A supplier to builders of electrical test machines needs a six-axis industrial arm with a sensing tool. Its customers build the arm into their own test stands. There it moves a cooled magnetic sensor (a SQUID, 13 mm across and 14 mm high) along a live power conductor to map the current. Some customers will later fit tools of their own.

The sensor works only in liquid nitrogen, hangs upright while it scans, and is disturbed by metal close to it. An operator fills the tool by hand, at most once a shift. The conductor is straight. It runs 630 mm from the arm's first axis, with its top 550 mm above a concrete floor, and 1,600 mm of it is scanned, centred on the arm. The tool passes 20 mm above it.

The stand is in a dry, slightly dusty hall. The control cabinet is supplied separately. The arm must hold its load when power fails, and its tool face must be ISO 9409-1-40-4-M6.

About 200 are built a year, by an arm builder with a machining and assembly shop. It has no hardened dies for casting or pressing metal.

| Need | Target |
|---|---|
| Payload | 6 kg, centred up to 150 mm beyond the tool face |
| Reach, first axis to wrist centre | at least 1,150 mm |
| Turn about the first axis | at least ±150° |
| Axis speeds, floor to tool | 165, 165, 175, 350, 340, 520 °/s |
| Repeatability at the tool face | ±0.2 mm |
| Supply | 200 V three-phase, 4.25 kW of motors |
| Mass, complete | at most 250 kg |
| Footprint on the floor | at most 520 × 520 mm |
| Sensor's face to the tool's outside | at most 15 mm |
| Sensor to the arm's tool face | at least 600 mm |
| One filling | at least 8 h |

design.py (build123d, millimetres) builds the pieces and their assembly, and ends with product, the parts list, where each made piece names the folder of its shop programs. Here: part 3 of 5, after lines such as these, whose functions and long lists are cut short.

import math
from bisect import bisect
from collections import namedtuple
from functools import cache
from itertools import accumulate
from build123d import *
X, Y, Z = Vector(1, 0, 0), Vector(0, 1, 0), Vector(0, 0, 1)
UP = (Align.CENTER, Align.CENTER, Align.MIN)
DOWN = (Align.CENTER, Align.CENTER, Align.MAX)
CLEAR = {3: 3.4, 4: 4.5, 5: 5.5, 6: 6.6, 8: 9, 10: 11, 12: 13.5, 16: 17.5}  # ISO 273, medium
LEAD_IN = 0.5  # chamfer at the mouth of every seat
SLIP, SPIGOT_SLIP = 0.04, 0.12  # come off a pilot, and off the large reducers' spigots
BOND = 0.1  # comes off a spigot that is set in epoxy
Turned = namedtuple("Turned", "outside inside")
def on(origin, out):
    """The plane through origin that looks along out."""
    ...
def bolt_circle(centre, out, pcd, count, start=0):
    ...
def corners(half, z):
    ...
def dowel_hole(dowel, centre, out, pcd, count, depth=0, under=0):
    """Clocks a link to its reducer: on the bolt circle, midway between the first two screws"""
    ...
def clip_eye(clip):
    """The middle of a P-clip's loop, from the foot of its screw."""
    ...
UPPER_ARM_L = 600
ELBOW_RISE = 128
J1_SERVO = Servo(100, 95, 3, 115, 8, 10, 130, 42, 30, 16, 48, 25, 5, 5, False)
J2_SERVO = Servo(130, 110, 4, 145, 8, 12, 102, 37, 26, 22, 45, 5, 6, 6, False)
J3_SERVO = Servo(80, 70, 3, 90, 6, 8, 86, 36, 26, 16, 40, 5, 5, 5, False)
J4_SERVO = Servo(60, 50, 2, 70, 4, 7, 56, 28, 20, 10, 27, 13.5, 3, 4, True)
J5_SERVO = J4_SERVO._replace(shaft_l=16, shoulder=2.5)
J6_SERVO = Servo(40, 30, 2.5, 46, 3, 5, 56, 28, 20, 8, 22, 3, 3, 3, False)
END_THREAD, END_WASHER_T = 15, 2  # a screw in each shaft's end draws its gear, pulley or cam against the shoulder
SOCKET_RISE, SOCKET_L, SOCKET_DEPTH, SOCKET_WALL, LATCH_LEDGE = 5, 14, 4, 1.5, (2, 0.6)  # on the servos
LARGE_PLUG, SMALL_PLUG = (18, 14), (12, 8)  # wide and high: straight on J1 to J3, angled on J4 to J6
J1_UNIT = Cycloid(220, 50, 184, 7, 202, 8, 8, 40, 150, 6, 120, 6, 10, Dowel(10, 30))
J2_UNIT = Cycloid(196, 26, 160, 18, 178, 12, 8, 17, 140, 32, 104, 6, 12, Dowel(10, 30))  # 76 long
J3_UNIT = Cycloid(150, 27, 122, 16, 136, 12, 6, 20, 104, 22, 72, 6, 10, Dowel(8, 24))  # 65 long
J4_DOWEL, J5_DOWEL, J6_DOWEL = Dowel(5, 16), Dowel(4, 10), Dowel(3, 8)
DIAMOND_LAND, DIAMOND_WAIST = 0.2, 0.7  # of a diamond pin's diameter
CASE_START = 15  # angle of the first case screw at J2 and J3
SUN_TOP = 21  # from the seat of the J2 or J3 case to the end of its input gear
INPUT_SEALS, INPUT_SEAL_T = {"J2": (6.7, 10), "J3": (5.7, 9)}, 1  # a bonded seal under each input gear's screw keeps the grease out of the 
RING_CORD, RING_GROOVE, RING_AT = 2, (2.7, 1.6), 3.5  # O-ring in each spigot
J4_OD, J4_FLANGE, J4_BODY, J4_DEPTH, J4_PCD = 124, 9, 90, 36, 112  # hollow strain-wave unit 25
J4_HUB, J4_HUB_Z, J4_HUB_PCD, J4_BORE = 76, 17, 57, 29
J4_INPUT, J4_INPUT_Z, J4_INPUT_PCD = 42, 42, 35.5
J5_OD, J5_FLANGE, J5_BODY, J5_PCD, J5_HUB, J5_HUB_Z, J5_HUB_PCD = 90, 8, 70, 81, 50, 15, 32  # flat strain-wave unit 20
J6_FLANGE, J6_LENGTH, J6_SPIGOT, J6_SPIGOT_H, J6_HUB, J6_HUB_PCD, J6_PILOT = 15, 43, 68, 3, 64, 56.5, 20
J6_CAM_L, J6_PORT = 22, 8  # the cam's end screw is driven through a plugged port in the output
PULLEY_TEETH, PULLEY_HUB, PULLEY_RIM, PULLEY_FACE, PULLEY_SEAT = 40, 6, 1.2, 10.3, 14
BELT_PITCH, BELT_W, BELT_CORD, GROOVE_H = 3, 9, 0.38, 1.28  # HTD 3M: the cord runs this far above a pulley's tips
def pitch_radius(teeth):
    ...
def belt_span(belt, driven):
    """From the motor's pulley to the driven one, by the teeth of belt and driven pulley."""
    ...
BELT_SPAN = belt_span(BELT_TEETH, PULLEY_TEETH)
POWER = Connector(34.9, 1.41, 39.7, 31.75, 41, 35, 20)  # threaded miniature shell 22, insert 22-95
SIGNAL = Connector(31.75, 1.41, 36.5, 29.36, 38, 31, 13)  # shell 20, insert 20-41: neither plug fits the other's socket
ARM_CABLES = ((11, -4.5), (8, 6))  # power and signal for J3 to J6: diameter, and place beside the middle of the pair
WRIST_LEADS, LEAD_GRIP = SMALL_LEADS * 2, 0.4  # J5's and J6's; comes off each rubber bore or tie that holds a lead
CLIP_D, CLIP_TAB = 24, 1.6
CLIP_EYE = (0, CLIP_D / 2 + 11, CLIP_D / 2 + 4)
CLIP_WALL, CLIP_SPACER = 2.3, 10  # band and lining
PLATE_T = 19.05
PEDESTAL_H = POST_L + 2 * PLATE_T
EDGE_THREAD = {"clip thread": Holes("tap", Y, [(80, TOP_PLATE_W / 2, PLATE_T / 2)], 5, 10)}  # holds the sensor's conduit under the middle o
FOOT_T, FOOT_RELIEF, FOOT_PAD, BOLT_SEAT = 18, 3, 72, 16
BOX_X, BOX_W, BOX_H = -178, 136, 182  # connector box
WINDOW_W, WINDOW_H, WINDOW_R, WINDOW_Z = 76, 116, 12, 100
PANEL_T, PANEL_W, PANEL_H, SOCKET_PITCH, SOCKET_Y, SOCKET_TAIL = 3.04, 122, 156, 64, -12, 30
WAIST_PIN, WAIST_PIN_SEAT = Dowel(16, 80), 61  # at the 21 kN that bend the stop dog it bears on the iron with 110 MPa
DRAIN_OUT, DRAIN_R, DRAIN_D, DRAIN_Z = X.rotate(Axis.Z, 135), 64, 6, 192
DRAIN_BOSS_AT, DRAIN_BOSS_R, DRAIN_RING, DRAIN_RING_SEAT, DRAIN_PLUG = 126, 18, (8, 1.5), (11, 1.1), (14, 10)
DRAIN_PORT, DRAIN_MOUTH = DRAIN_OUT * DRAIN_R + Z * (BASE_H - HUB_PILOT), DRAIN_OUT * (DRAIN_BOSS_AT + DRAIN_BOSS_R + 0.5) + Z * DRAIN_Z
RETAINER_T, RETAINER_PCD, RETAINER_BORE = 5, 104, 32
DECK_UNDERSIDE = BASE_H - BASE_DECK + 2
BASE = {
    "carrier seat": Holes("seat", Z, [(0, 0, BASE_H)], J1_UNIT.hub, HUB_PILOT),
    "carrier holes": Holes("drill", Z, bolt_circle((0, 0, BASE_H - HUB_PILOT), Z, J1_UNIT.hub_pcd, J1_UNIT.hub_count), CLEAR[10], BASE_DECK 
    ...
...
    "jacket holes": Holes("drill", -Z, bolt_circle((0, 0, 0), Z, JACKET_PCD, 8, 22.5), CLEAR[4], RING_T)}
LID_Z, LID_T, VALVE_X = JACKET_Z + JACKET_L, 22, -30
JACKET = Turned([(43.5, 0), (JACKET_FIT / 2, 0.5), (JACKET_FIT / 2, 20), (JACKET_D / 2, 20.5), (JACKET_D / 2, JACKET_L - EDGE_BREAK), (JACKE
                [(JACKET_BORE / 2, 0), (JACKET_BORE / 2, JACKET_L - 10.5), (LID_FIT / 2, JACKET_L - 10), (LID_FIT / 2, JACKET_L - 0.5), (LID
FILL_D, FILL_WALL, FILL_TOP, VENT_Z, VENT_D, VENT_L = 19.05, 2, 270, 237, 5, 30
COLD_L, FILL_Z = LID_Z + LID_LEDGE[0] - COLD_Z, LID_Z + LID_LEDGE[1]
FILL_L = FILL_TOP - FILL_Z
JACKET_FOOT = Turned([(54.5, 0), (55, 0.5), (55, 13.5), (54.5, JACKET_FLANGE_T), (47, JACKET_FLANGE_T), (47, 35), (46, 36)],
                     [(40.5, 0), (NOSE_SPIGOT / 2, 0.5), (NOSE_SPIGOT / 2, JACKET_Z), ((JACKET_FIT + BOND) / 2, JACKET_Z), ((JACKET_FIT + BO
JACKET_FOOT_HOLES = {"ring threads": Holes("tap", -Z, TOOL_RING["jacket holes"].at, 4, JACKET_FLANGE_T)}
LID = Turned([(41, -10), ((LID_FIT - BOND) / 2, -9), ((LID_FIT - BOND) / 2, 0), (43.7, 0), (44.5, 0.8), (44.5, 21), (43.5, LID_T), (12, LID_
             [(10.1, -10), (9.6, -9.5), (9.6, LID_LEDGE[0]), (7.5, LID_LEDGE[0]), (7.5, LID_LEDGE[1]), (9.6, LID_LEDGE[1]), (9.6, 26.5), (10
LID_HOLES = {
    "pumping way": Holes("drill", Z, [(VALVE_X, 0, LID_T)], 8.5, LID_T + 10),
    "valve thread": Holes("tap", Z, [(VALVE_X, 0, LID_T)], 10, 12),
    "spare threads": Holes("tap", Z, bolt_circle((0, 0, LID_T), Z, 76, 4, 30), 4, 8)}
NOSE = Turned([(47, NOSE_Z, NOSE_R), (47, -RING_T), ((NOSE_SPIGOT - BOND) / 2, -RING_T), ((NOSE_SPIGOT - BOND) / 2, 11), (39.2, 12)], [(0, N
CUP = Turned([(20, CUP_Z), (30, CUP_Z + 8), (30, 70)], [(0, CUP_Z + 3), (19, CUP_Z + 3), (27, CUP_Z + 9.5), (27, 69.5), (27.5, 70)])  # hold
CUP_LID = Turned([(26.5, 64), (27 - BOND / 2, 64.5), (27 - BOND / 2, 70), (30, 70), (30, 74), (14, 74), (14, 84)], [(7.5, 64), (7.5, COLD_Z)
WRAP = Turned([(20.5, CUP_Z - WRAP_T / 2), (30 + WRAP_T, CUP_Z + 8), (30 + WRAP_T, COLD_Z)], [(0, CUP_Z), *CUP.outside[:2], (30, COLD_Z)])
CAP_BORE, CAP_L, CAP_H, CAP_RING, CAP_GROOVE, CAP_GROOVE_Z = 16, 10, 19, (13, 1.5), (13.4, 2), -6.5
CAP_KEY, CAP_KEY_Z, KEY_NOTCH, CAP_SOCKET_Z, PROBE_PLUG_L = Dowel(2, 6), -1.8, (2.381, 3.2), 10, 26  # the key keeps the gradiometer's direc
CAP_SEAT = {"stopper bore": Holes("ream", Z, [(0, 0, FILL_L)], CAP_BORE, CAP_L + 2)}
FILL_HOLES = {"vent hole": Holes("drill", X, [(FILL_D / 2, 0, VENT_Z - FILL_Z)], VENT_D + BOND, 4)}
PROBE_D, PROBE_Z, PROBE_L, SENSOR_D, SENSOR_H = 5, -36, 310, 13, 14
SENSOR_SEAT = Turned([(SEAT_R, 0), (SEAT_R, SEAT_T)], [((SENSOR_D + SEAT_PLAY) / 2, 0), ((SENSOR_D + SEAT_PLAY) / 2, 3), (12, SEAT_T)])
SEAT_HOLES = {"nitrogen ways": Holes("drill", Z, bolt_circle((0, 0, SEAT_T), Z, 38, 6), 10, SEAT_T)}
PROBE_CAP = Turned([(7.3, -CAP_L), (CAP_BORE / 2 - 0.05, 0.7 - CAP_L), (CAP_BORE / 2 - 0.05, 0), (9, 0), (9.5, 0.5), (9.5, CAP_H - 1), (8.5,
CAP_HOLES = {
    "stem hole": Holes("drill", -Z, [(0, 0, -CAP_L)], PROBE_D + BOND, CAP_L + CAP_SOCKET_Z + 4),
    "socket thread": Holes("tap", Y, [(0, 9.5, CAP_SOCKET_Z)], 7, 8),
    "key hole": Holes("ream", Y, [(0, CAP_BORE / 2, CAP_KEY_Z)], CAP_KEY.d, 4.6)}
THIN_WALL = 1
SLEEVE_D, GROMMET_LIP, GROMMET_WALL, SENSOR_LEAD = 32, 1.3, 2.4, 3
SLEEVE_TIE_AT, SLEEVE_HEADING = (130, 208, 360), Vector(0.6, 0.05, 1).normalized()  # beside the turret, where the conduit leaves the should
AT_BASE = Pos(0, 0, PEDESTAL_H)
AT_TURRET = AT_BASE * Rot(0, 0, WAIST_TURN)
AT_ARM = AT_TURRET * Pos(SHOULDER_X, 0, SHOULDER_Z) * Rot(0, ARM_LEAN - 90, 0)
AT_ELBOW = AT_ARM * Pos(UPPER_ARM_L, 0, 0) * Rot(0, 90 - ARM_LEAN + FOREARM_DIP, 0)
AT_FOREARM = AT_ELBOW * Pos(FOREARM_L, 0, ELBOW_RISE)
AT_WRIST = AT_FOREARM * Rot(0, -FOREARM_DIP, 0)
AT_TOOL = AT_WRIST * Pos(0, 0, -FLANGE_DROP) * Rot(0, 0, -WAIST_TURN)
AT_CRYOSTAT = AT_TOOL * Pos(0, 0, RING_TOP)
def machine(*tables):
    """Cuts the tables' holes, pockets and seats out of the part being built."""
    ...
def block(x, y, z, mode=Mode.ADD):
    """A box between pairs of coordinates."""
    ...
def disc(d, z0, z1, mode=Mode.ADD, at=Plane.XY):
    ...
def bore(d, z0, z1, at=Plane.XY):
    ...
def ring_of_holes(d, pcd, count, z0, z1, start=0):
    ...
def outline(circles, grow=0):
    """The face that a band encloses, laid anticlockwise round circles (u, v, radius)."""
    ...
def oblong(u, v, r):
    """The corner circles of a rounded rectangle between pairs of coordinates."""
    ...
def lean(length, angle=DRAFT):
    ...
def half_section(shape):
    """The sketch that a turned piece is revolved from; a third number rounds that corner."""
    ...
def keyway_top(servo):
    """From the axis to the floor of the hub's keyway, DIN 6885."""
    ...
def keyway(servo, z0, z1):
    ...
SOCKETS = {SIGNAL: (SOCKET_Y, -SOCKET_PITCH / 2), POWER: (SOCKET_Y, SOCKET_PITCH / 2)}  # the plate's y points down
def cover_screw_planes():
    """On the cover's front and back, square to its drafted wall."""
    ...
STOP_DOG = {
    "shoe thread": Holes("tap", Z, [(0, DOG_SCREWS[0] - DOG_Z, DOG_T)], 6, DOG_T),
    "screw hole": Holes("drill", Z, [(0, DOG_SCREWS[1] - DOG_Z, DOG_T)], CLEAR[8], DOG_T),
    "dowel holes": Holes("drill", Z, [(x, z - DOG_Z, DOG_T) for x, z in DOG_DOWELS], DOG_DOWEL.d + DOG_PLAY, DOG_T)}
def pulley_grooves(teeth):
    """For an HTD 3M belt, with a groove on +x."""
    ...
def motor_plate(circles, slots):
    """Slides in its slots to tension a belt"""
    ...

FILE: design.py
def make_belt_cover():
    with BuildPart() as cover:
        with BuildSketch():
            add(outline(BELT_OUTLINE))
            with Locations(*BELT_COVER_SCREWS):
                Circle(CLEAR[4] / 2, mode=Mode.SUBTRACT)
        extrude(amount=SIDE_COVER_T)
        machine(BELT_COVER_PLUGS)
    return cover.part


def make_cable_cover():
    with BuildPart() as cover:
        with BuildSketch():
            add(outline(CABLE_OUTLINE))
            with Locations(*CABLE_COVER_SCREWS):
                Circle(CLEAR[3] / 2, mode=Mode.SUBTRACT)
        extrude(amount=SIDE_COVER_T)
        machine(CORD_CLIP_THREAD)
    return cover.part


def make_fork_lid():
    """Closes the window through which the forearm's screws are driven"""
    with BuildPart() as lid:
        with BuildSketch():
            RectangleRounded(FORK_WINDOW + 4, 2 * FORK_LID_SCREWS + 14, 6)
            with Locations((0, FORK_LID_SCREWS), (0, -FORK_LID_SCREWS)):
                Circle(CLEAR[4] / 2, mode=Mode.SUBTRACT)
        extrude(amount=FORK_LID_T)
    return lid.part


def make_motor_plate():
    return motor_plate(MOTOR_PLATE_OUTLINE, MOTOR_PLATE_SLOTS)


def make_trunnion():
    with BuildPart() as trunnion:
        revolve(half_section(TRUNNION), Axis.Z)
        machine(TRUNNION_HOLES)
    return trunnion.part


# ================================================================ Wrist

def hatch_face():
    return Plane.YZ.offset(-WRIST_W / 2) * outline(oblong(HATCH_Y, HATCH_Z, HATCH_R))


def make_wrist_body():
    with BuildPart() as wrist:
        with BuildSketch(Plane.XY.offset(WRIST_BOTTOM)):
            RectangleRounded(WRIST_W, WRIST_W, WRIST_R)
            RectangleRounded(WRIST_ROOM_L, WRIST_ROOM, WRIST_ROOM_R, mode=Mode.SUBTRACT)
        extrude(amount=WRIST_TOP - WRIST_BOTTOM)
        extrude(hatch_face(), (WRIST_W - WRIST_ROOM_L) / 2 + 1, dir=X, mode=Mode.SUBTRACT)
        machine(WRIST)
    return wrist.part


def make_hatch_cover():
    with BuildPart() as cover:
        with BuildSketch():
            add(outline(oblong((-HATCH_COVER_W / 2, HATCH_COVER_W / 2), HATCH_COVER_Z, 4)))
            with Locations(*HATCH_SCREWS):
                Circle(CLEAR[3] / 2, mode=Mode.SUBTRACT)
        extrude(amount=HATCH_COVER_T)
    return cover.part


def make_wrist_cap():
    with BuildPart() as cap:
        with BuildSketch():
            RectangleRounded(WRIST_W, WRIST_W, WRIST_R)
        extrude(amount=WRIST_CAP_T)
        fillet(cap.edges().group_by(Axis.Z)[-1], WRIST_CAP_EDGE)
        machine(WRIST_CAP)
    return cap.part


def make_tool_flange():
    with BuildPart() as flange:
        revolve(half_section(TOOL_FLANGE), Axis.Z)
        machine(TOOL_FLANGE_HOLES)
    return flange.part


# ================================================================ Tool and cryostat

def make_tool_adapter():
    with BuildPart() as adapter:
        revolve(half_section(ADAPTER), Axis.Z)
        machine(ADAPTER_HOLES)
    return adapter.part


def make_tool_plate():
    with BuildPart() as plate:
        disc(TOOL_PLATE_D, 0, TOOL_PLATE_T)
        machine(TOOL_PLATE)
    return plate.part


def make_rod():
    with BuildPart() as rod:
        disc(ROD_D, 0, ROD_L)
        machine(ROD_THREADS)
    return rod.part


def make_tool_ring():
    with BuildPart() as ring:
        disc(RING_D, 0, RING_T)
        Hole(NOSE_SPIGOT / 2 + 0.5)
        machine(TOOL_RING)
    return ring.part


def round_tube(d, wall, length, *tables):
    with BuildPart() as tube:
        disc(d, 0, length)
        bore(d - 2 * wall, 0, length)
        machine(*tables)
    return tube.part


def make_jacket():
    with BuildPart() as jacket:
        revolve(half_section(JACKET), Axis.Z)
    return jacket.part


def make_neck_tube():
    with BuildPart() as tube:
        add(round_tube(FILL_D, FILL_WALL, FILL_L, FILL_HOLES, CAP_SEAT))
        with Locations((0, 0, FILL_L)):
            Cone(CAP_BORE / 2, CAP_BORE / 2 + LEAD_IN, LEAD_IN, align=DOWN, mode=Mode.SUBTRACT)
        block((-KEY_NOTCH[0] / 2, KEY_NOTCH[0] / 2), (0, FILL_D), (FILL_L - KEY_NOTCH[1], FILL_L), Mode.SUBTRACT)
    return tube.part


def make_cold_neck():
    return round_tube(FILL_D, FILL_WALL, COLD_L)


def make_vent_pipe():
    return round_tube(VENT_D, THIN_WALL, VENT_L)


def make_probe_stem():
    return round_tube(PROBE_D, THIN_WALL, PROBE_L)


def make_jacket_foot():
    with BuildPart() as foot:
        revolve(half_section(JACKET_FOOT), Axis.Z)
        machine(JACKET_FOOT_HOLES)
    return foot.part


def make_jacket_lid():
    with BuildPart() as lid:
        revolve(half_section(LID), Axis.Z)
        machine(LID_HOLES)
    return lid.part


def make_nose():
    with BuildPart() as nose:
        revolve(half_section(NOSE), Axis.Z)
    return nose.part

def make_inner_vessel():
    with BuildPart() as cup:
        revolve(half_section(CUP), Axis.Z)
    return cup.part


def make_sensor_seat():
    with BuildPart() as spider:
        revolve(half_section(SENSOR_SEAT), Axis.Z)
        machine(SEAT_HOLES)
    return spider.part


def make_inner_lid():
    with BuildPart() as lid:
        revolve(half_section(CUP_LID), Axis.Z)
    return lid.part


def make_probe_cap():
    with BuildPart() as cap:
        revolve(half_section(PROBE_CAP), Axis.Z)
        with BuildSketch(Plane.XY.offset(CAP_GROOVE_Z)):
            Circle(CAP_BORE)
            Circle(CAP_GROOVE[0] / 2, mode=Mode.SUBTRACT)
        extrude(amount=CAP_GROOVE[1] / 2, both=True, mode=Mode.SUBTRACT)
        machine(CAP_HOLES)
        stem = CAP_HOLES["stem hole"]
        with Locations((0, 0, stem.depth - CAP_L)):
            Cone(stem.d / 2, 0, 0.3 * stem.d, align=UP, mode=Mode.SUBTRACT)
    return cap.part


# ================================================================ Bought drives

def servo_section(s):
    """A servo's square, relieved at the corners for its screws."""
    with BuildSketch(mode=Mode.PRIVATE) as sketch:
        RectangleRounded(s.side, s.side, s.side / 20)
        reach = s.pcd / math.sqrt(8) - s.screw + s.side / 4
        with GridLocations(2 * reach, 2 * reach, 2, 2):
            RectangleRounded(s.side / 2, s.side / 2, s.screw, mode=Mode.SUBTRACT)
    return sketch.sketch


def servo_sockets(s):
    """The heights of the keyed sockets of winding, brake and encoder, on the servo's +x side."""
    return 8 - s.stator, -s.stator - 8, -s.stator - s.brake - 9


def plug_size(s):
    return LARGE_PLUG if s.side > J4_SERVO.side else SMALL_PLUG


def plug_nose(width, k, play=0):
    """What enters a servo's socket, about its mouth; the key lies elsewhere in each of the three."""
    y, z, key = width / 2 - SOCKET_WALL - play, SOCKET_L / 2 - SOCKET_WALL - play, 2.5 * (k - 1)
    with BuildPart(mode=Mode.PRIVATE) as nose:
        block((play - SOCKET_DEPTH, 0), (-y, y), (-z, z))
        block((-SOCKET_DEPTH, 0), (key - 0.6 - play, key + 0.6 + play), (z - 1.5, z), Mode.SUBTRACT)
    return nose.part


def servo_socket(s, k):
    z, top, half = servo_sockets(s)[k], s.side / 2 + SOCKET_RISE, plug_size(s)[0] / 2
    block((0.4 * s.side, top), (-half, half), (z - SOCKET_L / 2, z + SOCKET_L / 2))
    block((top - LATCH_LEDGE[0], top), (-half - LATCH_LEDGE[1], 0), (z - 3, z + 3))
    add(Pos(top, 0, z) * plug_nose(2 * half, k), mode=Mode.SUBTRACT)


@cache
def make_motor_plug(size, k):
    """For winding, brake or encoder; its latch springs over the socket's ledge."""
    (width, height), (ledge, proud) = size, LATCH_LEDGE
    latch = [(height, 0), (height - 2, 0), (height - 2, proud + 0.1), (-ledge - 0.05, proud + 0.1), (-ledge - 0.05, 0.1), (-ledge - 2, proud + 0.3), (-ledge - 2, proud + 1.1), (height, proud + 1.1)]
    with BuildPart() as plug:
        block((0, height), (-width / 2, width / 2), (-SOCKET_L / 2, SOCKET_L / 2))
        add(plug_nose(width, k, 0.05))
        with BuildSketch():
            Polygon(*[(x, -width / 2 - y) for x, y in latch], align=None)
        extrude(amount=2.5, both=True)
    return plug.part


def make_servo_motor(s):
    """Flange, frame, stator and bearings; the flange's face lies on z = 0."""
    with BuildPart() as motor:
        extrude(servo_section(s), -s.stator)
        with BuildSketch():
            RectangleRounded(s.side, s.side, s.side / 20)
        extrude(amount=-s.flange)
        disc(s.pilot - SLIP, 0, s.pilot_h)
        chamfer(motor.edges().group_by(Axis.Z)[-1], LEAD_IN)
        servo_socket(s, 0)
        ring_of_holes(s.screw if s.tapped else CLEAR[s.screw], s.pcd, 4, 0, -s.flange, 45)
        bore(s.shaft + 4.1, s.pilot_h, -s.stator)
        bore(s.side / 2 + 1, -s.flange - 7, 9 - s.stator)
    return motor.part


def shaft_end(s):
    """Shoulder, key and tapped centre, from z = 0."""
    with BuildPart(mode=Mode.PRIVATE) as shaft:
        disc(s.shaft, 0, s.shaft_l)
        chamfer(shaft.edges().group_by(Axis.Z)[-1], LEAD_IN)
        disc(s.shaft + 4, 0, s.shoulder)
        block((0, keyway_top(s) - 0.3), (-s.key / 2, s.key / 2), (s.shoulder + 2, s.shaft_l - 2))
        bore(s.end_screw, s.shaft_l, s.shaft_l - END_THREAD)
    return shaft.part


def make_servo_rotor(s):
    """Shaft with its key, magnets, brake disc and code disc."""
    with BuildPart() as rotor:
        add(shaft_end(s))
        disc(s.shaft + 4, 0, -s.stator - s.brake - 10)
        disc(s.side / 2, -s.flange - 8, 10 - s.stator)
        disc(0.65 * s.side, -s.stator - 7, -s.stator - 11)
        disc(0.6 * s.side, -s.stator - s.brake - 8, -s.stator - s.brake - 10)
    return rotor.part


def make_servo_brake(s):
    with BuildPart() as brake:
        extrude(Pos(0, 0, -s.stator) * servo_section(s), -s.brake)
        servo_socket(s, 1)
        bore(s.shaft + 5, -s.stator, -s.stator - s.brake)
        bore(0.65 * s.side + 2, -s.stator - 6.7, -s.stator - 11.3)
    return brake.part


def make_servo_encoder(s):
    top = -s.stator - s.brake
    with BuildPart() as encoder:
        with BuildSketch(Plane.XY.offset(top)):
            if s is J3_SERVO:
                RectangleRounded(s.side - 2, s.side - 2, s.side / 5)
            else:
                Circle(0.43 * s.side)
        extrude(amount=-s.encoder)
        chamfer(encoder.edges().group_by(Axis.Z)[0], s.side / 12)
        servo_socket(s, 2)
        ring_of_holes(2 * s.screw, s.pcd, 4, top, top - s.encoder, 45)
        bore(0.74 * s.side, top, top - s.encoder + 6)
    return encoder.part


def make_cycloid_case(u):
    """The pin ring; it seats on z = 0, and the carrier comes out at +z."""
    with BuildPart() as case:
        disc(u.od, 0, u.length)
        disc(u.spigot - SPIGOT_SLIP, 0, -u.spigot_l)
        chamfer(case.edges().group_by(Axis.Z)[0], LEAD_IN)
        with BuildSketch(Plane.XY.offset(-RING_AT)):
            Circle(u.spigot / 2)
            Circle(u.spigot / 2 - RING_GROOVE[1], mode=Mode.SUBTRACT)
        extrude(amount=RING_GROOVE[0] / 2, both=True, mode=Mode.SUBTRACT)
        bore(u.hub + 0.8, -u.spigot_l, u.length)
        bore(u.hub + 10.1, 5.95, u.length - 5.95)
        start = 22.5 if u is J1_UNIT else CASE_START
        ring_of_holes(CLEAR[u.screw], u.pcd, u.count, 0, u.length, start)
        ring_of_holes(1.5 * u.screw + 2, u.pcd, u.count, u.grip, u.length, start)
        if u is J1_UNIT:
            bore(u.spigot - 14, 0, -u.spigot_l)
    return case.part


def make_cycloid_carrier(u, room):
    """The carrier with its discs, cranks and angular-contact pair; room is the bore for the input."""
    hollow = u is J1_UNIT
    top = u.length + u.proud
    with BuildPart() as carrier:
        disc(u.hub - SLIP, 2 if hollow else 2 - u.spigot_l, top)
        chamfer(carrier.edges().group_by(Axis.Z)[-1], LEAD_IN)
        disc(u.hub + 10, 6, u.length - 6)
        bore(room, -u.spigot_l, top if hollow else top - 10)
        if hollow:
            bore(room + 8, 7.95, 16.05)
            with Locations((AT_J1_CARRIER.inverse() * AT_BASE * Pos(DRAIN_PORT)).position):  # the grease port, and the ways through the discs as one hole
                bore(DRAIN_D, 0, -top)
        bore(6, top, top - 10)
        ring_of_holes(u.hub_screw, u.hub_pcd, u.hub_count, top, top - 2 * u.hub_screw)
        machine({"dowel hole": dowel_hole(u.dowel, (0, 0, top), Z, u.hub_pcd, u.hub_count)})
    return carrier.part


def make_cycloid_input(s, sleeve, motor_z):
    """The sun gear's shaft, bored for the motor whose flange lies at motor_z."""
    with BuildPart() as gear:
        disc(sleeve, motor_z + s.shoulder, motor_z + s.shaft_l + 5)
        disc(18, motor_z + s.shaft_l, SUN_TOP)
        chamfer(gear.edges().group_by(Axis.Z)[0], 1)
        bore(s.shaft, motor_z, motor_z + s.shaft_l + 1)
        keyway(s, motor_z, motor_z + s.shaft_l)
        bore(CLEAR[s.end_screw], motor_z, SUN_TOP)
    return gear.part


def make_j1_input():
    with BuildPart() as sleeve:
        disc(J1_SLEEVE, -35, 44)
        chamfer(sleeve.edges().group_by(Axis.Z)[0], 1)
        disc(76, -1, TURRET_Z - J1_WHEEL_Z)
        disc(J1_SLEEVE + 8, 8, 16)
        bore(40, -35, 44)
        ring_of_holes(5, J1_WHEEL_PCD, 4, 0, -10)
    return sleeve.part


def make_j4_reducer():
    with BuildPart() as case:
        disc(J4_BODY - SLIP, -J4_DEPTH, CASE_COVER_T - 1)
        chamfer(case.edges().filter_by(GeomType.CIRCLE), 0.8)
        disc(J4_OD, 0, -J4_FLANGE)
        ring_of_holes(5, J4_PCD, 6, 0, -J4_FLANGE, 30)
        bore(J4_HUB + 0.1, -6.05, J4_HUB_Z)
        bore(65, -6, -29)
        bore(35.1, 0, -J4_DEPTH)
    return case.part


def make_j4_output():
    with BuildPart() as hub:
        disc(J4_HUB - SLIP, -6, J4_HUB_Z)
        chamfer(hub.edges().group_by(Axis.Z)[-1], LEAD_IN)
        disc(64, -6, -28)  # flexspline
        bore(62, -6, -28)
        bore(35.5, -6, J4_HUB_Z)
        ring_of_holes(5, J4_HUB_PCD, 8, J4_HUB_Z, J4_HUB_Z - 10)
        machine({"dowel hole": dowel_hole(J4_DOWEL, (0, 0, J4_HUB_Z), Z, J4_HUB_PCD, 8)})
    return hub.part


def make_j4_wave_generator():
    with BuildPart() as shaft:
        disc(35, -J4_INPUT_Z, J4_HUB_Z - 1)
        disc(J4_INPUT - SLIP, -J4_INPUT_Z, -J4_DEPTH - 0.3)
        disc(61, -18, -27)
        bore(J4_BORE, -J4_INPUT_Z, J4_HUB_Z)
        ring_of_holes(3, J4_INPUT_PCD, 6, -J4_INPUT_Z, 6 - J4_INPUT_Z)
    return shaft.part


def make_j5_reducer():
    with BuildPart() as case:
        disc(J5_BODY - SLIP, 0, 7)
        chamfer(case.edges().group_by(Axis.Z)[-1], LEAD_IN)
        disc(J5_OD, 0, -J5_FLANGE)
        ring_of_holes(CLEAR[3], J5_PCD, 8, 0, -J5_FLANGE)
        bore(J5_HUB + 0.1, -5.5, 7)
        bore(J5_SERVO.shaft + 4.1, 0, -J5_FLANGE)
    return case.part


def make_j5_output():
    with BuildPart() as hub:
        disc(J5_HUB - SLIP, -5.4, J5_HUB_Z)
        chamfer(hub.edges().group_by(Axis.Z)[-1], LEAD_IN)
        bore(48, -6, 4)  # flexspline
        ring_of_holes(4, J5_HUB_PCD, 8, J5_HUB_Z, J5_HUB_Z - 8)
        machine({"dowel hole": dowel_hole(J5_DOWEL, (0, 0, J5_HUB_Z), Z, J5_HUB_PCD, 8)})
    return hub.part


def make_j5_wave_generator():
    """Its shaft ends as the motor's does, from the reducer's back at z = 0."""
    with BuildPart() as shaft:
        add(shaft_end(J5_SERVO))
        disc(J5_SERVO.shaft + 4, 0, -J5_FLANGE)
        disc(47, -3, -11)
    return shaft.part


def make_j6_reducer():
    with BuildPart() as case:
        with BuildSketch():
            RectangleRounded(WRIST_W, WRIST_W, WRIST_R)
        extrude(amount=J6_FLANGE)
        disc(WRIST_W - 1, 0, J6_LENGTH)
        disc(J6_SPIGOT - SLIP, 0, -J6_SPIGOT_H)
        chamfer(case.edges().group_by(Axis.Z)[-1] + case.edges().group_by(Axis.Z)[0], LEAD_IN)
        with Locations(*corners(WRIST_SCREW_AT, 0)):
            bore(CLEAR[4], 0, J6_FLANGE)
        ring_of_holes(3, J6_SERVO.pcd, 4, -J6_SPIGOT_H, 4, 45)
        bore(J6_SERVO.pilot, -J6_SPIGOT_H, 8)
        bore(45, 7, 30)
        bore(J6_HUB + 0.1, 27.95, J6_LENGTH)
    return case.part


def make_j6_output():
    top = J6_LENGTH + 1
    with BuildPart() as hub:
        disc(J6_HUB, 28, top)
        disc(44, 8, 28)  # flexspline
        bore(42, 8, 20.05)
        bore(J6_PILOT, top, top - 3)
        ring_of_holes(3, J6_HUB_PCD, 8, top, top - 7)
        bore(18, 8, J6_CAM_L + 4)
        bore(J6_PORT, 8, top)
        machine({"dowel hole": dowel_hole(J6_DOWEL, (0, 0, top), Z, J6_HUB_PCD, 8)})
    return hub.part


def make_j6_wave_generator():
    depth = J6_SERVO.shaft_l - J6_SERVO.shoulder + 0.5
    with BuildPart() as cam:
        disc(16, 0, J6_CAM_L)
        disc(41, 9, 17)
        bore(J6_SERVO.shaft, 0, depth)
        keyway(J6_SERVO, 0, depth)
        bore(CLEAR[J6_SERVO.end_screw], 0, J6_CAM_L)
    return cam.part


def make_pulley(flanged):
    low, high = PULLEY_HUB + PULLEY_RIM, PULLEY_HUB + PULLEY_RIM + PULLEY_FACE
    with BuildPart() as pulley:
        disc(2 * (pitch_radius(PULLEY_TEETH) - BELT_CORD), low, high)
        extrude(pulley_grooves(PULLEY_TEETH), high, dir=Z, mode=Mode.SUBTRACT)
        for z in (PULLEY_HUB, high):
            disc(42 if flanged else 34, z, z + PULLEY_RIM)
        disc(28, 0, PULLEY_HUB)
        bore(J5_SERVO.shaft, 0, PULLEY_SEAT)
        keyway(J5_SERVO, 0, PULLEY_SEAT)
        bore(17, PULLEY_SEAT, high + PULLEY_RIM)
    return pulley.part


def make_belt(teeth, driven):
    """Round the driven pulley at the origin, and the motor's on -x."""
    span, large, small = belt_span(teeth, driven), pitch_radius(driven), pitch_radius(PULLEY_TEETH)
    leave = math.acos((small - large) / span)
    straight, loop = span * math.sin(leave), teeth * BELT_PITCH

    def spot(s, h):
        """s along the cord from +x, and h outside it."""
        way, s = (1, s % loop) if s % loop < loop / 2 else (-1, -s % loop)
        part = min(max((s - large * leave) / straight, 0), 1)
        turn = min(s / large, leave) + max(s - large * leave - straight, 0) / small
        r = large + (small - large) * part + h
        return r * math.cos(turn) - span * part, way * r * math.sin(turn)

    flank = [(0.35, -1.53), (0.85, -0.95), (1.0, -BELT_CORD)]
    tooth = [(-u, h) for u, h in flank[::-1]] + flank
    with BuildPart() as belt:
        with BuildSketch():
            add(outline([(0, 0, large), (-span, 0, small)], 0.8))
            Polygon(*[spot(k * BELT_PITCH + u, h) for k in range(teeth) for u, h in tooth], align=None, mode=Mode.SUBTRACT)
        extrude(amount=BELT_W / 2, both=True)
    return belt.part


# ================================================================ Other bought parts

@cache
def make_screw(name):
    """Socket, button and countersunk screws; the head bears on z = 0."""
    standard, size = name.split()
    d, length = (int(v) for v in size[1:].split("x"))
    key = {3: 2.5, 4: 3, 5: 4, 6: 5, 8: 6, 10: 8, 12: 10, 16: 14}[d]
    with BuildPart() as screw:
        disc(d, 0, -length)
        chamfer(screw.edges().group_by(Axis.Z)[0], 0.1 * d if d < 6 else 0.6)
        if standard == "ISO4762":
            top = d
            disc({3: 5.5, 4: 7, 5: 8.5, 6: 10, 8: 13, 10: 16, 12: 18, 16: 24}[d], 0, top)
            chamfer(screw.edges().group_by(Axis.Z)[-1], 0.09 * d)
        elif standard == "ISO7380":
            top, key = 0.55 * d, {3: 2, 4: 2.5, 5: 3}[d]
            disc(1.9 * d, 0, top)
            fillet(screw.edges().group_by(Axis.Z)[-1], 0.45 * d)
        else:
            top, key = 0, 4
            Cone(d / 2, SINK_D / 2, (SINK_D - d) / 2, align=DOWN)
        with BuildSketch(Plane.XY.offset(top)):
            RegularPolygon(key / 2, 6, major_radius=False)
        extrude(amount=-0.4 * d, mode=Mode.SUBTRACT)
    return screw.part


def make_ring(inside, outside, height):
    """A washer, spacer or wrap, standing on z = 0."""
    with BuildPart() as ring:
        disc(outside, 0, height)
        bore(inside, 0, height)
    return ring.part


def make_dowel(d, length):
    with BuildPart() as pin:
        disc(d, 0, length)
        chamfer(pin.edges().filter_by(GeomType.CIRCLE), d / 10)
    return pin.part


def make_diamond_pin(d, length, over):
    """Its round shank is pressed in below z = 0. The head bears on two lands at +-y, and gives way by 0.08 or more along x."""
    land, waist = DIAMOND_LAND * d / 2, DIAMOND_WAIST * d / 2
    with BuildPart() as pin:
        with Locations((0, 0, -length / 2)):
            add(make_dowel(d + over, length))
        with BuildSketch(mode=Mode.PRIVATE) as head:
            Polygon((waist, 0), (land, d / 2), (-land, d / 2), (-waist, 0), (-land, -d / 2), (land, -d / 2), align=None)
            Circle((d - SLIP) / 2, mode=Mode.INTERSECT)
        with BuildSketch():
            Circle(d)
            add(head.sketch, mode=Mode.SUBTRACT)
        extrude(amount=length / 2, mode=Mode.SUBTRACT)
    return pin.part


def make_waist_stop_pin():
    """ISO 8735: a flat lets the air out of its blind hole, and a thread takes a puller."""
    d, length = WAIST_PIN
    with BuildPart() as pin:
        add(make_dowel(d, length))
        block((-d, d), (-d, 0.1 - d / 2), (0, length), Mode.SUBTRACT)
        bore(6.8, length, length - 16)
    return pin.part


def o_ring_bore(u):
    return round(u.spigot - 2 * RING_GROOVE[1] - 0.4, 1)


def make_o_ring(inside, cord=RING_CORD):
    with BuildPart() as ring:
        Torus((inside + cord) / 2, cord / 2)
    return ring.part


def make_v_ring():
    """Its lip bears on z = 0."""
    seat_r, lip_r = V_RING_SEAT / 2 - 0.3, V_RING_OD / 2
    with BuildPart() as ring:
        revolve(half_section(Turned([(lip_r, -0.2), (lip_r, 0.6), (seat_r + 2, 3.5), (lip_r, 3.5), (lip_r, V_RING_W)], [(lip_r - 1, -0.2), (seat_r, 2.2), (seat_r, V_RING_W)])), Axis.Z)
    return ring.part


def make_dog_shoe():
    width, height = DOG_TIP
    with BuildPart() as shoe:
        block((-width / 2 - SHOE_T, width / 2 + SHOE_T), (0, height), (2, DOG_T + SHOE_T))
        fillet(shoe.edges().filter_by(Axis.Y).group_by(Axis.Z)[-1], 2)
        block((-width / 2, width / 2), (0, height), (0, DOG_T), Mode.SUBTRACT)
        with Locations(*STOP_DOG["shoe thread"].at):
            bore(CLEAR[6], 0, SHOE_T)
    return shoe.part


def make_grommet(hole, wall, lip, slot=0):
    """Round, or longer by slot."""
    edge = lambda grow: outline([(slot / 2, 0, hole / 2), (-slot / 2, 0, hole / 2)], grow) if slot else Face(Wire.make_circle(hole / 2 + grow))
    with BuildPart() as grommet:
        extrude(edge(lip), 3 + wall / 2, both=True)
        extrude(edge(-GROMMET_WALL), 3 + wall / 2, both=True, mode=Mode.SUBTRACT)
        fillet(grommet.edges().filter_by(Plane.XY), 1.5)
        with BuildSketch():
            add(edge(2 * lip))
            add(edge(0), mode=Mode.SUBTRACT)
        extrude(amount=wall / 2, both=True, mode=Mode.SUBTRACT)
    return grommet.part


def make_sleeve_clip():
    with BuildPart() as clip:
        with BuildSketch(Plane.YZ):
            Polygon((-8, 0), (8, 0), (16, 6), (14.5, 7.5), (7.5, CLIP_TAB), (-8, CLIP_TAB), align=None)
            with Locations(CLIP_EYE[1:]):
                Circle(CLIP_D / 2 + 2)
                Circle(CLIP_D / 2, mode=Mode.SUBTRACT)
        extrude(amount=7.5, both=True)
        bore(6.4, 0, 3)
    return clip.part


def make_p_clip(size):
    """Band and rubber lining as one"""
    _, reach, height = clip_eye(size)
    with BuildPart() as clip:
        with BuildSketch(Plane.YZ):
            with Locations((-size.band / 2, 0)):
                Rectangle(reach + size.band / 2, CLIP_TAB, align=Align.MIN)
            with Locations((reach, height)):
                Circle(height)
                Circle(size.d / 2, mode=Mode.SUBTRACT)
        extrude(amount=size.band / 2, both=True)
        fillet(clip.edges().filter_by(Axis.Z).group_by(Axis.Y)[0], 0.4 * size.band)
        bore(size.screw + 0.4, 0, CLIP_TAB)
    return clip.part


def make_clip_insert():
    """Fills a P-clip, and grips both cables."""
    with BuildPart() as insert:
        with BuildSketch(Plane.YZ):
            Circle(CLIP_D / 2)
            for d, aside in ARM_CABLES:
                with Locations((aside, 0)):
                    Circle(d / 2, mode=Mode.SUBTRACT)
        extrude(amount=7.5, both=True)
    return insert.part


def make_cord_clip():
    reach, height = CORD_CLIP_EYE
    with BuildPart() as clip:
        with BuildSketch(Plane.YZ):
            with Locations((-5, 0)):
                Rectangle(reach + 5, CORD_CLIP_T, align=Align.MIN)
            with Locations(CORD_CLIP_EYE):
                Circle(height)
                Circle(SENSOR_LEAD / 2, mode=Mode.SUBTRACT)
        extrude(amount=5, both=True)
        bore(4.4, 0, CORD_CLIP_T)
    return clip.part


def make_elbow_block():
    """On the shelf's upright; its terminals are left out"""
    with BuildPart() as terminals:
        block((BRACKET_T, BRACKET_T + BLOCK_H), (-SHELF.width / 2, SHELF.width / 2), BLOCK_ENDS)
        for z in BLOCK_SCREWS:
            bore(CLEAR[4], 0, BLOCK_H, on((BRACKET_T, 0, z), X))
    return terminals.part


def make_earth_lug():
    with BuildPart() as lug:
        disc(10, 0, LUG_T)
        block((-9, 0), (-2, 2), (0, LUG_T))
        with Locations((-8, 0)):
            disc(5, 0, 10)
        bore(5.3, 0, LUG_T)
    return lug.part


def make_tie(thick, thin, width):
    """Round a rod or sleeve, and the lead that lies beside it on -x."""
    with BuildPart() as tie:
        bundle = [(0, 0, thick / 2), (-(thick + thin) / 2, 0, thin / 2)]
        extrude(outline(bundle, 1), width, dir=Z)
        extrude(outline(bundle), width, dir=Z, mode=Mode.SUBTRACT)
    return tie.part


def make_lead_clamp():
    (length, width, height), t = LEAD_PAD, LEAD_CLAMP_T
    with BuildPart() as clamp:
        Box(length, 2 * LEAD_CLAMP_SCREWS + 8, t, align=UP)
        Box(length, width + 2 * t, height - PAD_SQUEEZE + t, align=UP)
        fillet(clamp.edges().filter_by(Axis.X).group_by(Axis.Z)[-1], t)
        Box(length, width, height - PAD_SQUEEZE, align=UP, mode=Mode.SUBTRACT)
        ring_of_holes(CLEAR[3], 2 * LEAD_CLAMP_SCREWS, 2, 0, t, 90)
    return clamp.part


def make_lead_pad():
    with BuildPart() as pad:
        Box(*LEAD_PAD, align=UP)
        for k, d in enumerate(WRIST_LEADS):
            bore(d - LEAD_GRIP, -LEAD_PAD[0], LEAD_PAD[0], on((0, LEAD_PITCH * (k - 2.5), LEAD_PAD[2] / 2), X))
    return pad.part


def make_lead_bush():
    with BuildPart() as bush:
        disc(LEAD_BUSH_D, 0, LEAD_BUSH_L)
        chamfer(bush.edges().group_by(Axis.Z)[0], 2)
        for d, centre in zip(WRIST_LEADS, BUSH_BORES):
            with Locations(centre):
                bore(d - LEAD_GRIP, 0, LEAD_BUSH_L)
    return bush.part


def make_drain_plug():
    """DIN 906; its taper is left out"""
    d, length = DRAIN_PLUG
    with BuildPart() as plug:
        disc(d, 0, -length)
        chamfer(plug.edges().filter_by(GeomType.CIRCLE), 0.9)
        with BuildSketch():
            RegularPolygon(d / 4, 6, major_radius=False)
        extrude(amount=-length / 2, mode=Mode.SUBTRACT)
    return plug.part


def make_socket(c):
    with BuildPart() as socket:
        with BuildSketch():
            RectangleRounded(c.flange, c.flange, 3)
        extrude(amount=3)
        disc(c.shell, -12, 20)
        disc(c.cable + 10, -SOCKET_TAIL, 0)  # cable clamp
        bore(c.cable, -SOCKET_TAIL, -12)
        bore(c.shell - 6, 8, 20)
        with Locations(*corners(c.screws / 2, 0)):
            bore(CLEAR[3], 0, 3)
    return socket.part


PLUG_L, OUTER_CABLES = 68, {POWER: 16, SIGNAL: 14}


def make_plug(c):
    ring, back, cable = c.ring / 2, c.back / 2, OUTER_CABLES[c] / 2
    outside = [(ring, 8), (ring, 30), (back - 1.5, 33), (back - 1.5, 48), (back, 48), (back, 58), (cable + 3.5, 60), (cable + 3.5, PLUG_L)]
    with BuildPart() as plug:
        revolve(half_section(Turned(outside, [(c.shell / 2, 8), (c.shell / 2, 20), (cable, 20), (cable, PLUG_L)])), Axis.Z)
        disc(c.shell - 6.2, 9, 40)
        ring_of_holes(3, c.ring + 1.5, 16, 11, 28)
    return plug.part


def make_probe_socket():
    with BuildPart() as socket:
        disc(7, -5.5, 0)
        disc(8, 0, 1)
        bore(5, -4.5, 1)
    return socket.part


def make_probe_plug():
    with BuildPart() as plug:
        disc(6.4, 1, PROBE_PLUG_L)
        chamfer(plug.edges().group_by(Axis.Z)[-1], 1)
        disc(5, -4, 1)
    return plug.part


def make_eye_bolt():
    """DIN 580 M10."""
    with BuildPart() as bolt:
        disc(10, 0, -17)
        disc(25, 0, 3.6)
        with Locations((0, 0, 3.6)):
            Cone(12.2, 2.8, 4.4, align=UP)
        with Locations(Location((0, 0, 22.5), (90, 0, 0))):
            Torus(17.5, 5)
    return bolt.part


def make_lamp_base():
    with BuildPart() as base:
        disc(8, 0, -11)
        disc(22, 0, 18)
        disc(32, 17, 26)
    return base.part


def make_lamp_lens():
    with BuildPart() as lens:
        disc(29, 26, 62)
        fillet(lens.edges().group_by(Axis.Z)[-1], 4)
        bore(24, 26, 58)
    return lens.part


def make_grease_nipple():
    """DIN 71412 A, M6."""
    with BuildPart() as nipple:
        disc(6, -5.5, 0)
        chamfer(nipple.edges().group_by(Axis.Z)[0], 0.6)
        with BuildSketch():
            RegularPolygon(3.5, 6, major_radius=False, rotation=30)
        extrude(amount=3)
        with BuildSketch(Plane.XZ):
            Polygon((0, 3), (3, 3), (2.45, 4.4), (2.45, 5.8), (3.25, 6.8), (3.25, 7.9), (1.6, 10.5), (0, 10.5), align=None)
        revolve(axis=Axis.Z)
        bore(2, 10, 11)
        with Locations((0, 0, 9.6)):
            Sphere(0.9)
        bore(2.5, -5.5, 3)
    return nipple.part


def make_shaft_seal(d, od, w):
    """DIN 3760 A; the side with the garter spring looks up, at the grease."""
    r, h = d / 2, (od - d) / 2
    ring = [(0.93, 0), (1, 0.1), (1, 0.9), (0.93, 1), (0.76, 1), (0.72, 0.95), (0.72, 0.28)]
    lip = [(0.3, 0.28), (0.25, 0.42), (0.3, 0.56), (0.3, 0.76), (0.36, 0.8), (0.36, 0.88), (0.3, 0.95), (0.23, 0.95), (0, 0.72), (0.205, 0.28), (0.22, 0)]
    with BuildPart() as seal:
        with BuildSketch(Plane.XZ):
            Polygon(*[(r + a * h, b * w) for a, b in ring], *[(r + a * w, b * w) for a, b in lip], align=None)
            with Locations((r + 0.34 * w, 0.66 * w)):
                Circle(0.07 * w)
        revolve(axis=Axis.Z)
    return seal.part


BALL_D, BALL_PCD, BALLS, RACE_GAP = 3, 46, 28, 1.8
SEAL_T, SEAL_INSET, SEAL_BITE = 0.8, 0.3, 0.15


def make_bearing_ring(inside, outside):
    with BuildPart() as ring:
        with BuildSketch(Plane.XZ) as race:
            with Locations(((inside + outside) / 4, BEARING_W / 2)):
                Rectangle((outside - inside) / 2, BEARING_W)
            chamfer(race.vertices(), 0.04 * BEARING_W)
            with Locations((BALL_PCD / 2, BEARING_W / 2)):
                Circle(0.52 * BALL_D, mode=Mode.SUBTRACT)
        revolve(axis=Axis.Z)
    return ring.part


def make_bearing_seal():
    """Its rim is squeezed into the outer ring, and its lip presses on the inner one."""
    width = RACE_GAP + 2 * SEAL_BITE
    return make_ring(BALL_PCD - width, BALL_PCD + width, SEAL_T)


def make_bearing_balls():
    with BuildPart() as balls:
        with BuildSketch(Plane.XZ):  # the cage
            with Locations((BALL_PCD / 2, BEARING_W / 2 + 0.2 * BALL_D)):
                Rectangle(0.35 * BALL_D, 0.8 * BALL_D)
        revolve(axis=Axis.Z)
        with Locations((0, 0, BEARING_W / 2)):
            with PolarLocations(BALL_PCD / 2, BALLS):
                Sphere(BALL_D / 2)
    return balls.part


def make_anchor_bolt():
    """Drawn down to the floor; the rest is in the concrete."""
    with BuildPart() as bolt:
        with BuildSketch():
            RegularPolygon(12, 6, major_radius=False)
        extrude(amount=10)
        disc(16, 0, -PLATE_T)
    return bolt.part


VALVE_AXIS = on((-37, 0, 33), -X)


def make_valve():
    with BuildPart() as valve:
        block((-37, 8), (-13, 13), (16, 51))
        chamfer(valve.edges(), 1)
        disc(13, 0, 16)
        disc(10, 0, -9)
        with Locations((-16, 0)):
            disc(19, 51, 54)
            disc(13, 51, 66)
            bore(8, 37, 66)
        bore(6, -9, 33)
        disc(22, 0, 5, at=VALVE_AXIS)
        bore(10, 5, -41, VALVE_AXIS)
    return valve.part


def make_valve_knob():
    with BuildPart() as knob:
        disc(22, 5, 36)
        chamfer(knob.edges().group_by(Axis.Z)[-1], 2)
        ring_of_holes(3, 23, 10, 12, 36)
        disc(10, 5, -32)
        disc(7, 36, 39)
        fillet(knob.edges().group_by(Axis.Z)[-1], 2.5)
    return knob.part


def make_insulation():
    with BuildPart() as wrap:
        revolve(half_section(WRAP), Axis.Z)
    return wrap.part


def make_sensor():
    with BuildPart() as sensor:
        disc(SENSOR_D, 0, SENSOR_H)
        bore(PROBE_D + BOND, SENSOR_H, SENSOR_H - 3.5)
    return sensor.part


# ================================================================ Where the units and screws sit

def seat(link, origin, out, turn=0):
    return link * Location(on(origin, out)) * Rot(0, 0, turn)


def seats(link, holes, grip=0):
    """A place over each of the holes, grip above its mouth."""
    return [seat(link, p, holes.out) * Pos(0, 0, grip) for p in holes.at]


def clocked(link, holes, way, axis=(0, 0, 0)):
    """A diamond pin's place at each mouth: x points away from the joint's axis, and the head out of the hole (way 1) or into it (-1)."""
    spokes = [Vector(p) - Vector(axis) for p in holes.at]
    return [link * Location(Plane(p, x_dir=spoke - holes.out * spoke.dot(holes.out), z_dir=holes.out * way)) for p, spoke in zip(holes.at, spokes)]


def circle_of(place, pcd, count, z, start=0, flip=False):
    return [place * Pos(p) * Rot(180 * flip, 0, 0) for p in bolt_circle((0, 0, z), Z, pcd, count, start)]


AT_PANEL = seat(AT_BASE, (BOX_X, 0, WINDOW_Z), -X)
AT_SOCKETS = {c: AT_PANEL * Pos(u, v, PANEL_T) for c, (u, v) in SOCKETS.items()}
AT_J1, AT_J2, AT_J3 = seat(AT_TURRET, (0, 0, TURRET_Z), -Z), seat(AT_TURRET, J2_AT, Y), seat(AT_ELBOW, J3_AT, Y)
AT_J4, AT_J5, AT_J6 = seat(AT_ELBOW, (CASE_L, 0, ELBOW_RISE), X), seat(AT_FOREARM, (0, J5_SEAT_Y, 0), Y), seat(AT_WRIST, (0, 0, WRIST_BOTTOM), -Z)
AT_J1_CARRIER = seat(AT_BASE, (0, 0, TURRET_Z), -Z, -360 / J1_UNIT.hub_count)
AT_M1, AT_M2, AT_M3 = seat(AT_TURRET, J1_MOTOR_AT, -Z, 90), seat(AT_TURRET, J2_MOTOR_AT, Y, 180), seat(AT_ELBOW, J3_MOTOR_AT, Y, 180)
AT_M4, AT_M5, AT_M6 = seat(AT_ELBOW, J4_MOTOR_AT, X) * Pos(0, 0, -MOTOR_PLATE_T), seat(AT_FOREARM, (-BELT_SPAN, BELT_FLOOR, 0), -Y, 180), AT_J6 * Pos(0, 0, -J6_SPIGOT_H) * Rot(0, 0, 180)
MOTORS = {"J1": (J1_SERVO, "turret", AT_M1), "J2": (J2_SERVO, "turret", AT_M2), "J3": (J3_SERVO, "elbow", AT_M3), "J4": (J4_SERVO, "elbow", AT_M4), "J5": (J5_SERVO, "forearm", AT_M5), "J6": (J6_SERVO, "wrist", AT_M6)}
AT_PLUGS = {axis: [place * Pos(s.side / 2 + SOCKET_RISE, 0, z) for z in servo_sockets(s)] for axis, (s, _, place) in MOTORS.items()}
AT_R1, AT_J5_INPUT = seat(AT_TURRET, J1_MOTOR_AT, -Z, 180 / J1_PINION.teeth), seat(AT_FOREARM, (0, BELT_FLOOR, 0), -Y)
AT_TIP1 = AT_R1 * Pos(0, 0, J1_SERVO.shoulder + J1_PINION_BLANK.outside[-1][1])
AT_J4_PULLEY = AT_J4 * Pos(0, 0, -J4_INPUT_Z - J4_PULLEY_L)
AT_STOPS = [seat(AT_TURRET, J2_STOP_AT, Y), seat(AT_ELBOW, J3_STOP_AT, Y)]
AT_TOP_PLATE = Pos(0, 0, PEDESTAL_H - PLATE_T)

AT_HARNESS_BRACKET = seat(AT_TURRET, HARNESS_BRACKET_AT, Z, -90)
AT_SHELF = seat(AT_ELBOW, (-GUARD_PLATE_T, SHELF_Y, ELBOW_RISE + SHELF_Z), -X, -90)
AT_DOG = seat(AT_TURRET, (0, DOG_Y, DOG_Z), -Y)
AT_BOARD = seat(AT_TURRET, (BOARD_AT[0], J2_MOTOR_Y - BOARD_LIFT, BOARD_AT[1]), -Y)
AT_HOOD = seat(AT_ELBOW, (0, 0, ELBOW_RISE), -X, 180)
AT_BRACKET = AT_ELBOW * Pos(BRACKET_X, 0, BRACKET_Z)
AT_MOTOR_PLATE = seat(AT_FOREARM, (-BELT_SPAN, BELT_FLOOR, 0), -Y)
AT_PULLEYS = [place * Pos(0, 0, s.shoulder) for place, s in ((AT_J5_INPUT, J5_SERVO), (AT_M5, J5_SERVO), (AT_M4, J4_SERVO))]
AT_BELT_COVER, AT_CABLE_COVER = seat(AT_FOREARM, (0, BELT_FACE, 0), -Y), seat(AT_FOREARM, (0, CABLE_FACE + SIDE_COVER_T, 0), -Y)
AT_CORD_CLIP = seat(AT_CABLE_COVER, CORD_CLIP_AT, -Z)
AT_CLIPS = [seat(AT_TURRET, DECK_CLIP_AT, Z, -90), *seats(AT_ARM, UPPER_ARM["clip threads"]), seat(AT_ELBOW, ELBOW_CLIP_AT, Y, 180)]
AT_HARNESS_CLIPS = [place * Rot(0, 0, 90) for place in seats(AT_HARNESS_BRACKET, HARNESS_THREADS["clip threads"])]
AT_CLIP_SPACERS = [seats(AT_SHELF, SHELF_THREADS["clip thread"])[0] * Rot(0, 0, -90), seat(AT_ELBOW, J3_CLIPS[0], -X, -90)]
AT_LEAD_CLIPS = [*(place * Pos(0, 0, CLIP_SPACER) for place in AT_CLIP_SPACERS), seat(AT_ELBOW, J3_CLIPS[1], -X)]
AT_CONDUIT_CLIPS = [*seats(AT_ELBOW, ELBOW["conduit thread"]), *seats(AT_ARM, UPPER_ARM["conduit threads"]), *seats(AT_TOP_PLATE, EDGE_THREAD["clip thread"])]
AT_SLEEVE_TIE = seat(AT_TURRET, SLEEVE_TIE_AT, SLEEVE_HEADING, -90)
AT_NIPPLES = [*(seat(AT_ARM, (x, y, 0), Y) for x, y in ((0, J2_SEAT_Y), (UPPER_ARM_L, J3_SEAT_Y))), seat(AT_TURRET, J1_NIPPLE_AT, Z)]
HOOD_INSET = [HOOD_RIM + HOOD_T / 2 + lean(x, HOOD_DRAFT) for x in (HOOD_SIDE_ENTRY[0], HOOD_TOP_ENTRY[0])]
AT_GROMMETS = [AT_ELBOW * Pos(HOOD_SIDE_ENTRY[0], BACK_Y[1] - HOOD_INSET[0], ELBOW_RISE + HOOD_SIDE_ENTRY[1]) * Rot(0, 0, HOOD_DRAFT) * Rot(-90, 0, 0),
               AT_ELBOW * Pos(*HOOD_TOP_ENTRY, ELBOW_RISE + BACK_Z[1] - HOOD_INSET[1]) * Rot(0, -HOOD_DRAFT, 0)]
AT_GUIDE = seat(AT_BRACKET, (BRACKET_T / 2, GUIDE_Y, GUIDE_Z), X)
AT_TOOL_PLATE, AT_RING = AT_TOOL * Pos(0, 0, -ADAPTER_T - TOOL_PLATE_T), AT_CRYOSTAT * Pos(0, 0, -RING_T)
AT_VALVE = AT_CRYOSTAT * Pos(VALVE_X, 0, LID_Z + LID_T)
AT_LID, AT_CAP = AT_CRYOSTAT * Pos(0, 0, LID_Z), AT_CRYOSTAT * Pos(0, 0, FILL_TOP)
AT_PROBE_PLUG = seats(AT_CAP, CAP_HOLES["socket thread"])[0]
SOFT_WASHER_T = 1

SCREWS = {  # name: size, body, places
    "Base screw": ("ISO4762 M16x35", "base", seats(AT_BASE, BASE["bolt seats"], BOLT_SEAT - FOOT_T)),
    "Earth screw": ("ISO4762 M10x10", "base", seats(AT_BASE, BASE["earth thread"])),
    "Connector plate screw": ("ISO4762 M5x10", "base", seats(AT_BASE, BASE["panel threads"], PANEL_T)),
    "Socket screw": ("ISO4762 M3x6", "base", [place * Pos(p) for c, place in AT_SOCKETS.items() for p in corners(c.screws / 2, 3)]),
    "Lug screw": ("ISO4762 M5x8", "base", seats(AT_BASE, LUG_THREAD["lug thread"], LUG_T)),
    "Deck lug screw": ("ISO4762 M5x8", "turret", seats(AT_TURRET, TURRET["lug thread"], LUG_T)),
    "Retainer screw": ("ISO7380 M4x12", "base", seats(AT_BASE, RETAINER_THREADS["retainer threads"], RETAINER_T)),
    "J1 carrier screw": ("ISO4762 M10x35", "base", circle_of(AT_BASE, J1_UNIT.hub_pcd, 6, DECK_UNDERSIDE, flip=True)),
    "J1 case screw": ("ISO4762 M8x55", "turret", seats(AT_TURRET, TURRET["J1 case threads"], J1_UNIT.grip)),
    "J1 gear screw": ("ISO4762 M5x20", "J1 input", seats(AT_TURRET * Pos(0, 0, J1_WHEEL_Z), J1_WHEEL_HOLES["screw holes"])),
    "J1 pinion screw": ("ISO4762 M5x12", "J1 rotor", [AT_TIP1 * Pos(0, 0, END_WASHER_T)]),
    "J1 motor screw": ("ISO4762 M8x25", "turret", seats(AT_TURRET, TURRET["J1 motor threads"], J1_SERVO.flange)),
    "Stop dog screw": ("ISO4762 M8x25", "turret", seats(AT_DOG, STOP_DOG["screw hole"])),
    "Shoe screw": ("ISO4762 M6x12", "turret", seats(AT_DOG, STOP_DOG["shoe thread"], SHOE_T)),
    "Harness bracket screw": ("ISO4762 M6x16", "turret", seats(AT_TURRET, TURRET["bracket threads"], BRACKET_T)),
    "Harness clip screw": ("ISO4762 M6x8", "turret", seats(AT_HARNESS_BRACKET, HARNESS_THREADS["clip threads"], CLIP_TAB)),
    "J2 input screw": ("ISO4762 M6x35", "J2 rotor", [AT_J2 * Pos(0, 0, SUN_TOP + INPUT_SEAL_T)]),
    "J3 input screw": ("ISO4762 M5x45", "J3 rotor", [AT_J3 * Pos(0, 0, SUN_TOP + INPUT_SEAL_T)]),
    "J2 case screw": ("ISO4762 M8x30", "turret", seats(AT_TURRET, TURRET["J2 case threads"], J2_UNIT.grip)),
    "J2 motor screw": ("ISO4762 M8x25", "turret", seats(AT_TURRET, TURRET["J2 motor threads"], J2_SERVO.flange)),
    "Turret vent screw": ("ISO4762 M6x8", "turret", [seat(AT_TURRET, J1_VENT_AT, Z), seat(AT_TURRET, J2_VENT_AT, -Y)]),
    "Elbow vent screw": ("ISO4762 M6x8", "elbow", seats(AT_ELBOW, ELBOW["J3 vent thread"])),
    "Elbow clip screw": ("ISO4762 M6x10", "elbow", seats(AT_ELBOW, ELBOW["clip thread"], CLIP_TAB)),
    "Board screw": ("ISO4762 M3x16", "turret", seats(AT_TURRET, TURRET["board threads"], BOARD_LIFT + BOARD_T)),
    "Shoulder cover screw": ("ISO7380 M5x10", "turret", [AT_TURRET * Location(p.offset(SOFT_WASHER_T)) for p in cover_screw_planes()]),
    "Deck clip screw": ("ISO4762 M6x12", "turret", [AT_CLIPS[0] * Pos(0, 0, CLIP_TAB)]),
    "J2 carrier screw": ("ISO4762 M12x60", "upper arm", seats(AT_ARM, UPPER_ARM["J2 screw holes"], -HEAD_SINK)),
    "J3 carrier screw": ("ISO4762 M10x35", "upper arm", seats(AT_ARM, UPPER_ARM["J3 screw holes"], -HEAD_SINK)),
    "Arm clip screw": ("ISO4762 M6x10", "upper arm", seats(AT_ARM, UPPER_ARM["clip threads"], CLIP_TAB)),
    "J3 case screw": ("ISO4762 M6x35", "elbow", seats(AT_ELBOW, ELBOW["J3 case threads"], J3_UNIT.grip)),
    "J3 motor screw": ("ISO4762 M6x20", "elbow", seats(AT_ELBOW, ELBOW["J3 motor threads"], J3_SERVO.flange)),
    "J4 motor screw": ("ISO4762 M4x12", "elbow", circle_of(AT_M4, J4_SERVO.pcd, 4, MOTOR_PLATE_T, 45)),
    "J4 plate screw": ("ISO4762 M4x12", "elbow", seats(AT_ELBOW, ELBOW["plate threads"], MOTOR_PLATE_T)),
    "Guard plate screw": ("ISO4762 M5x30", "elbow", seats(AT_ELBOW, ELBOW["guard threads"], GUARD_PLATE_T + BRACKET_T)),
    "Elbow block screw": ("ISO4762 M4x45", "elbow", [seat(AT_SHELF, (BRACKET_T + BLOCK_H, 0, z), X) for z in BLOCK_SCREWS]),
    "Shelf clip screw": ("ISO4762 M5x16", "elbow", [AT_LEAD_CLIPS[0] * Pos(0, 0, CLIP_TAB)]),
    "Hood clip screw": ("ISO4762 M5x20", "elbow", [AT_LEAD_CLIPS[1] * Pos(0, 0, CLIP_TAB)]),
    "J3 clip screw": ("ISO4762 M5x10", "elbow", [AT_LEAD_CLIPS[2] * Pos(0, 0, CLIP_TAB)]),
    "Elbow conduit screw": ("ISO4762 M5x10", "elbow", seats(AT_ELBOW, ELBOW["conduit thread"], CLIP_TAB)),
    "Arm conduit screw": ("ISO4762 M5x10", "upper arm", seats(AT_ARM, UPPER_ARM["conduit threads"], CLIP_TAB)),
    "Pedestal conduit screw": ("ISO4762 M5x10", "base", seats(AT_TOP_PLATE, EDGE_THREAD["clip thread"], CLIP_TAB)),
    **{f"{shaft} screw": ("ISO7380 M4x12", shaft, [place * Pos(0, 0, PULLEY_SEAT + END_WASHER_T)]) for shaft, place in zip(("J5 input", "J5 rotor", "J4 rotor"), AT_PULLEYS)},
    "J4 pulley screw": ("ISO4762 M3x30", "J4 input", seats(AT_J4_PULLEY, J4_PULLEY_HOLES["screw holes"])),
    "J4 case screw": ("ISO4762 M5x20", "elbow", circle_of(AT_J4, J4_PCD, 6, CASE_COVER_T, 30)),
    "Elbow cover screw": ("ISO4762 M5x20", "elbow", seats(AT_ELBOW, ELBOW["cover threads"], CASE_COVER_T)),
    "Hood screw": ("ISO7380 M4x8", "elbow", seats(AT_ELBOW, ELBOW["hood threads"], HOOD_T)),
    "Bracket screw": ("ISO4762 M5x12", "elbow", seats(AT_ELBOW, ELBOW["bracket threads"], BRACKET_T)),
    "Forearm screw": ("ISO4762 M5x20", "forearm", circle_of(seat(AT_FOREARM, (NECK_X, 0, 0), X), J4_HUB_PCD, 8, NECK_FLANGE)),
    "Fork lid screw": ("ISO7380 M4x8", "forearm", seats(AT_FOREARM, FORK_LID_THREADS["lid threads"], FORK_LID_T)),
    "J5 case screw": ("ISO4762 M3x16", "forearm", seats(AT_FOREARM, FOREARM["J5 threads"], J5_FLANGE)),
    "Motor plate screw": ("ISO4762 M4x12", "forearm", seats(AT_FOREARM, FOREARM["plate threads"], MOTOR_PLATE_T)),
    "J5 motor screw": ("ISO4762 M4x12", "forearm", circle_of(AT_MOTOR_PLATE, J5_SERVO.pcd, 4, MOTOR_PLATE_T, 45)),
    "Trunnion screw": ("ISO4762 M3x8", "forearm", seats(AT_FOREARM, FOREARM["trunnion threads"], 3)),
    "Lead clamp screw": ("ISO4762 M3x8", "forearm", seats(AT_FOREARM, FOREARM["clamp threads"], LEAD_CLAMP_T)),
    "Belt cover screw": ("ISO7380 M4x10", "forearm", seats(AT_FOREARM, FOREARM["belt cover threads"], SIDE_COVER_T)),
    "Inspection screw": ("ISO7380 M5x6", "forearm", seats(AT_BELT_COVER, BELT_COVER_PLUGS["plug threads"])),
    "Small inspection screw": ("ISO7380 M3x6", "forearm", seats(AT_BELT_COVER, BELT_COVER_PLUGS["small plug thread"])),
    "Cord clip screw": ("ISO7380 M4x6", "forearm", [AT_CORD_CLIP * Pos(0, 0, CORD_CLIP_T)]),
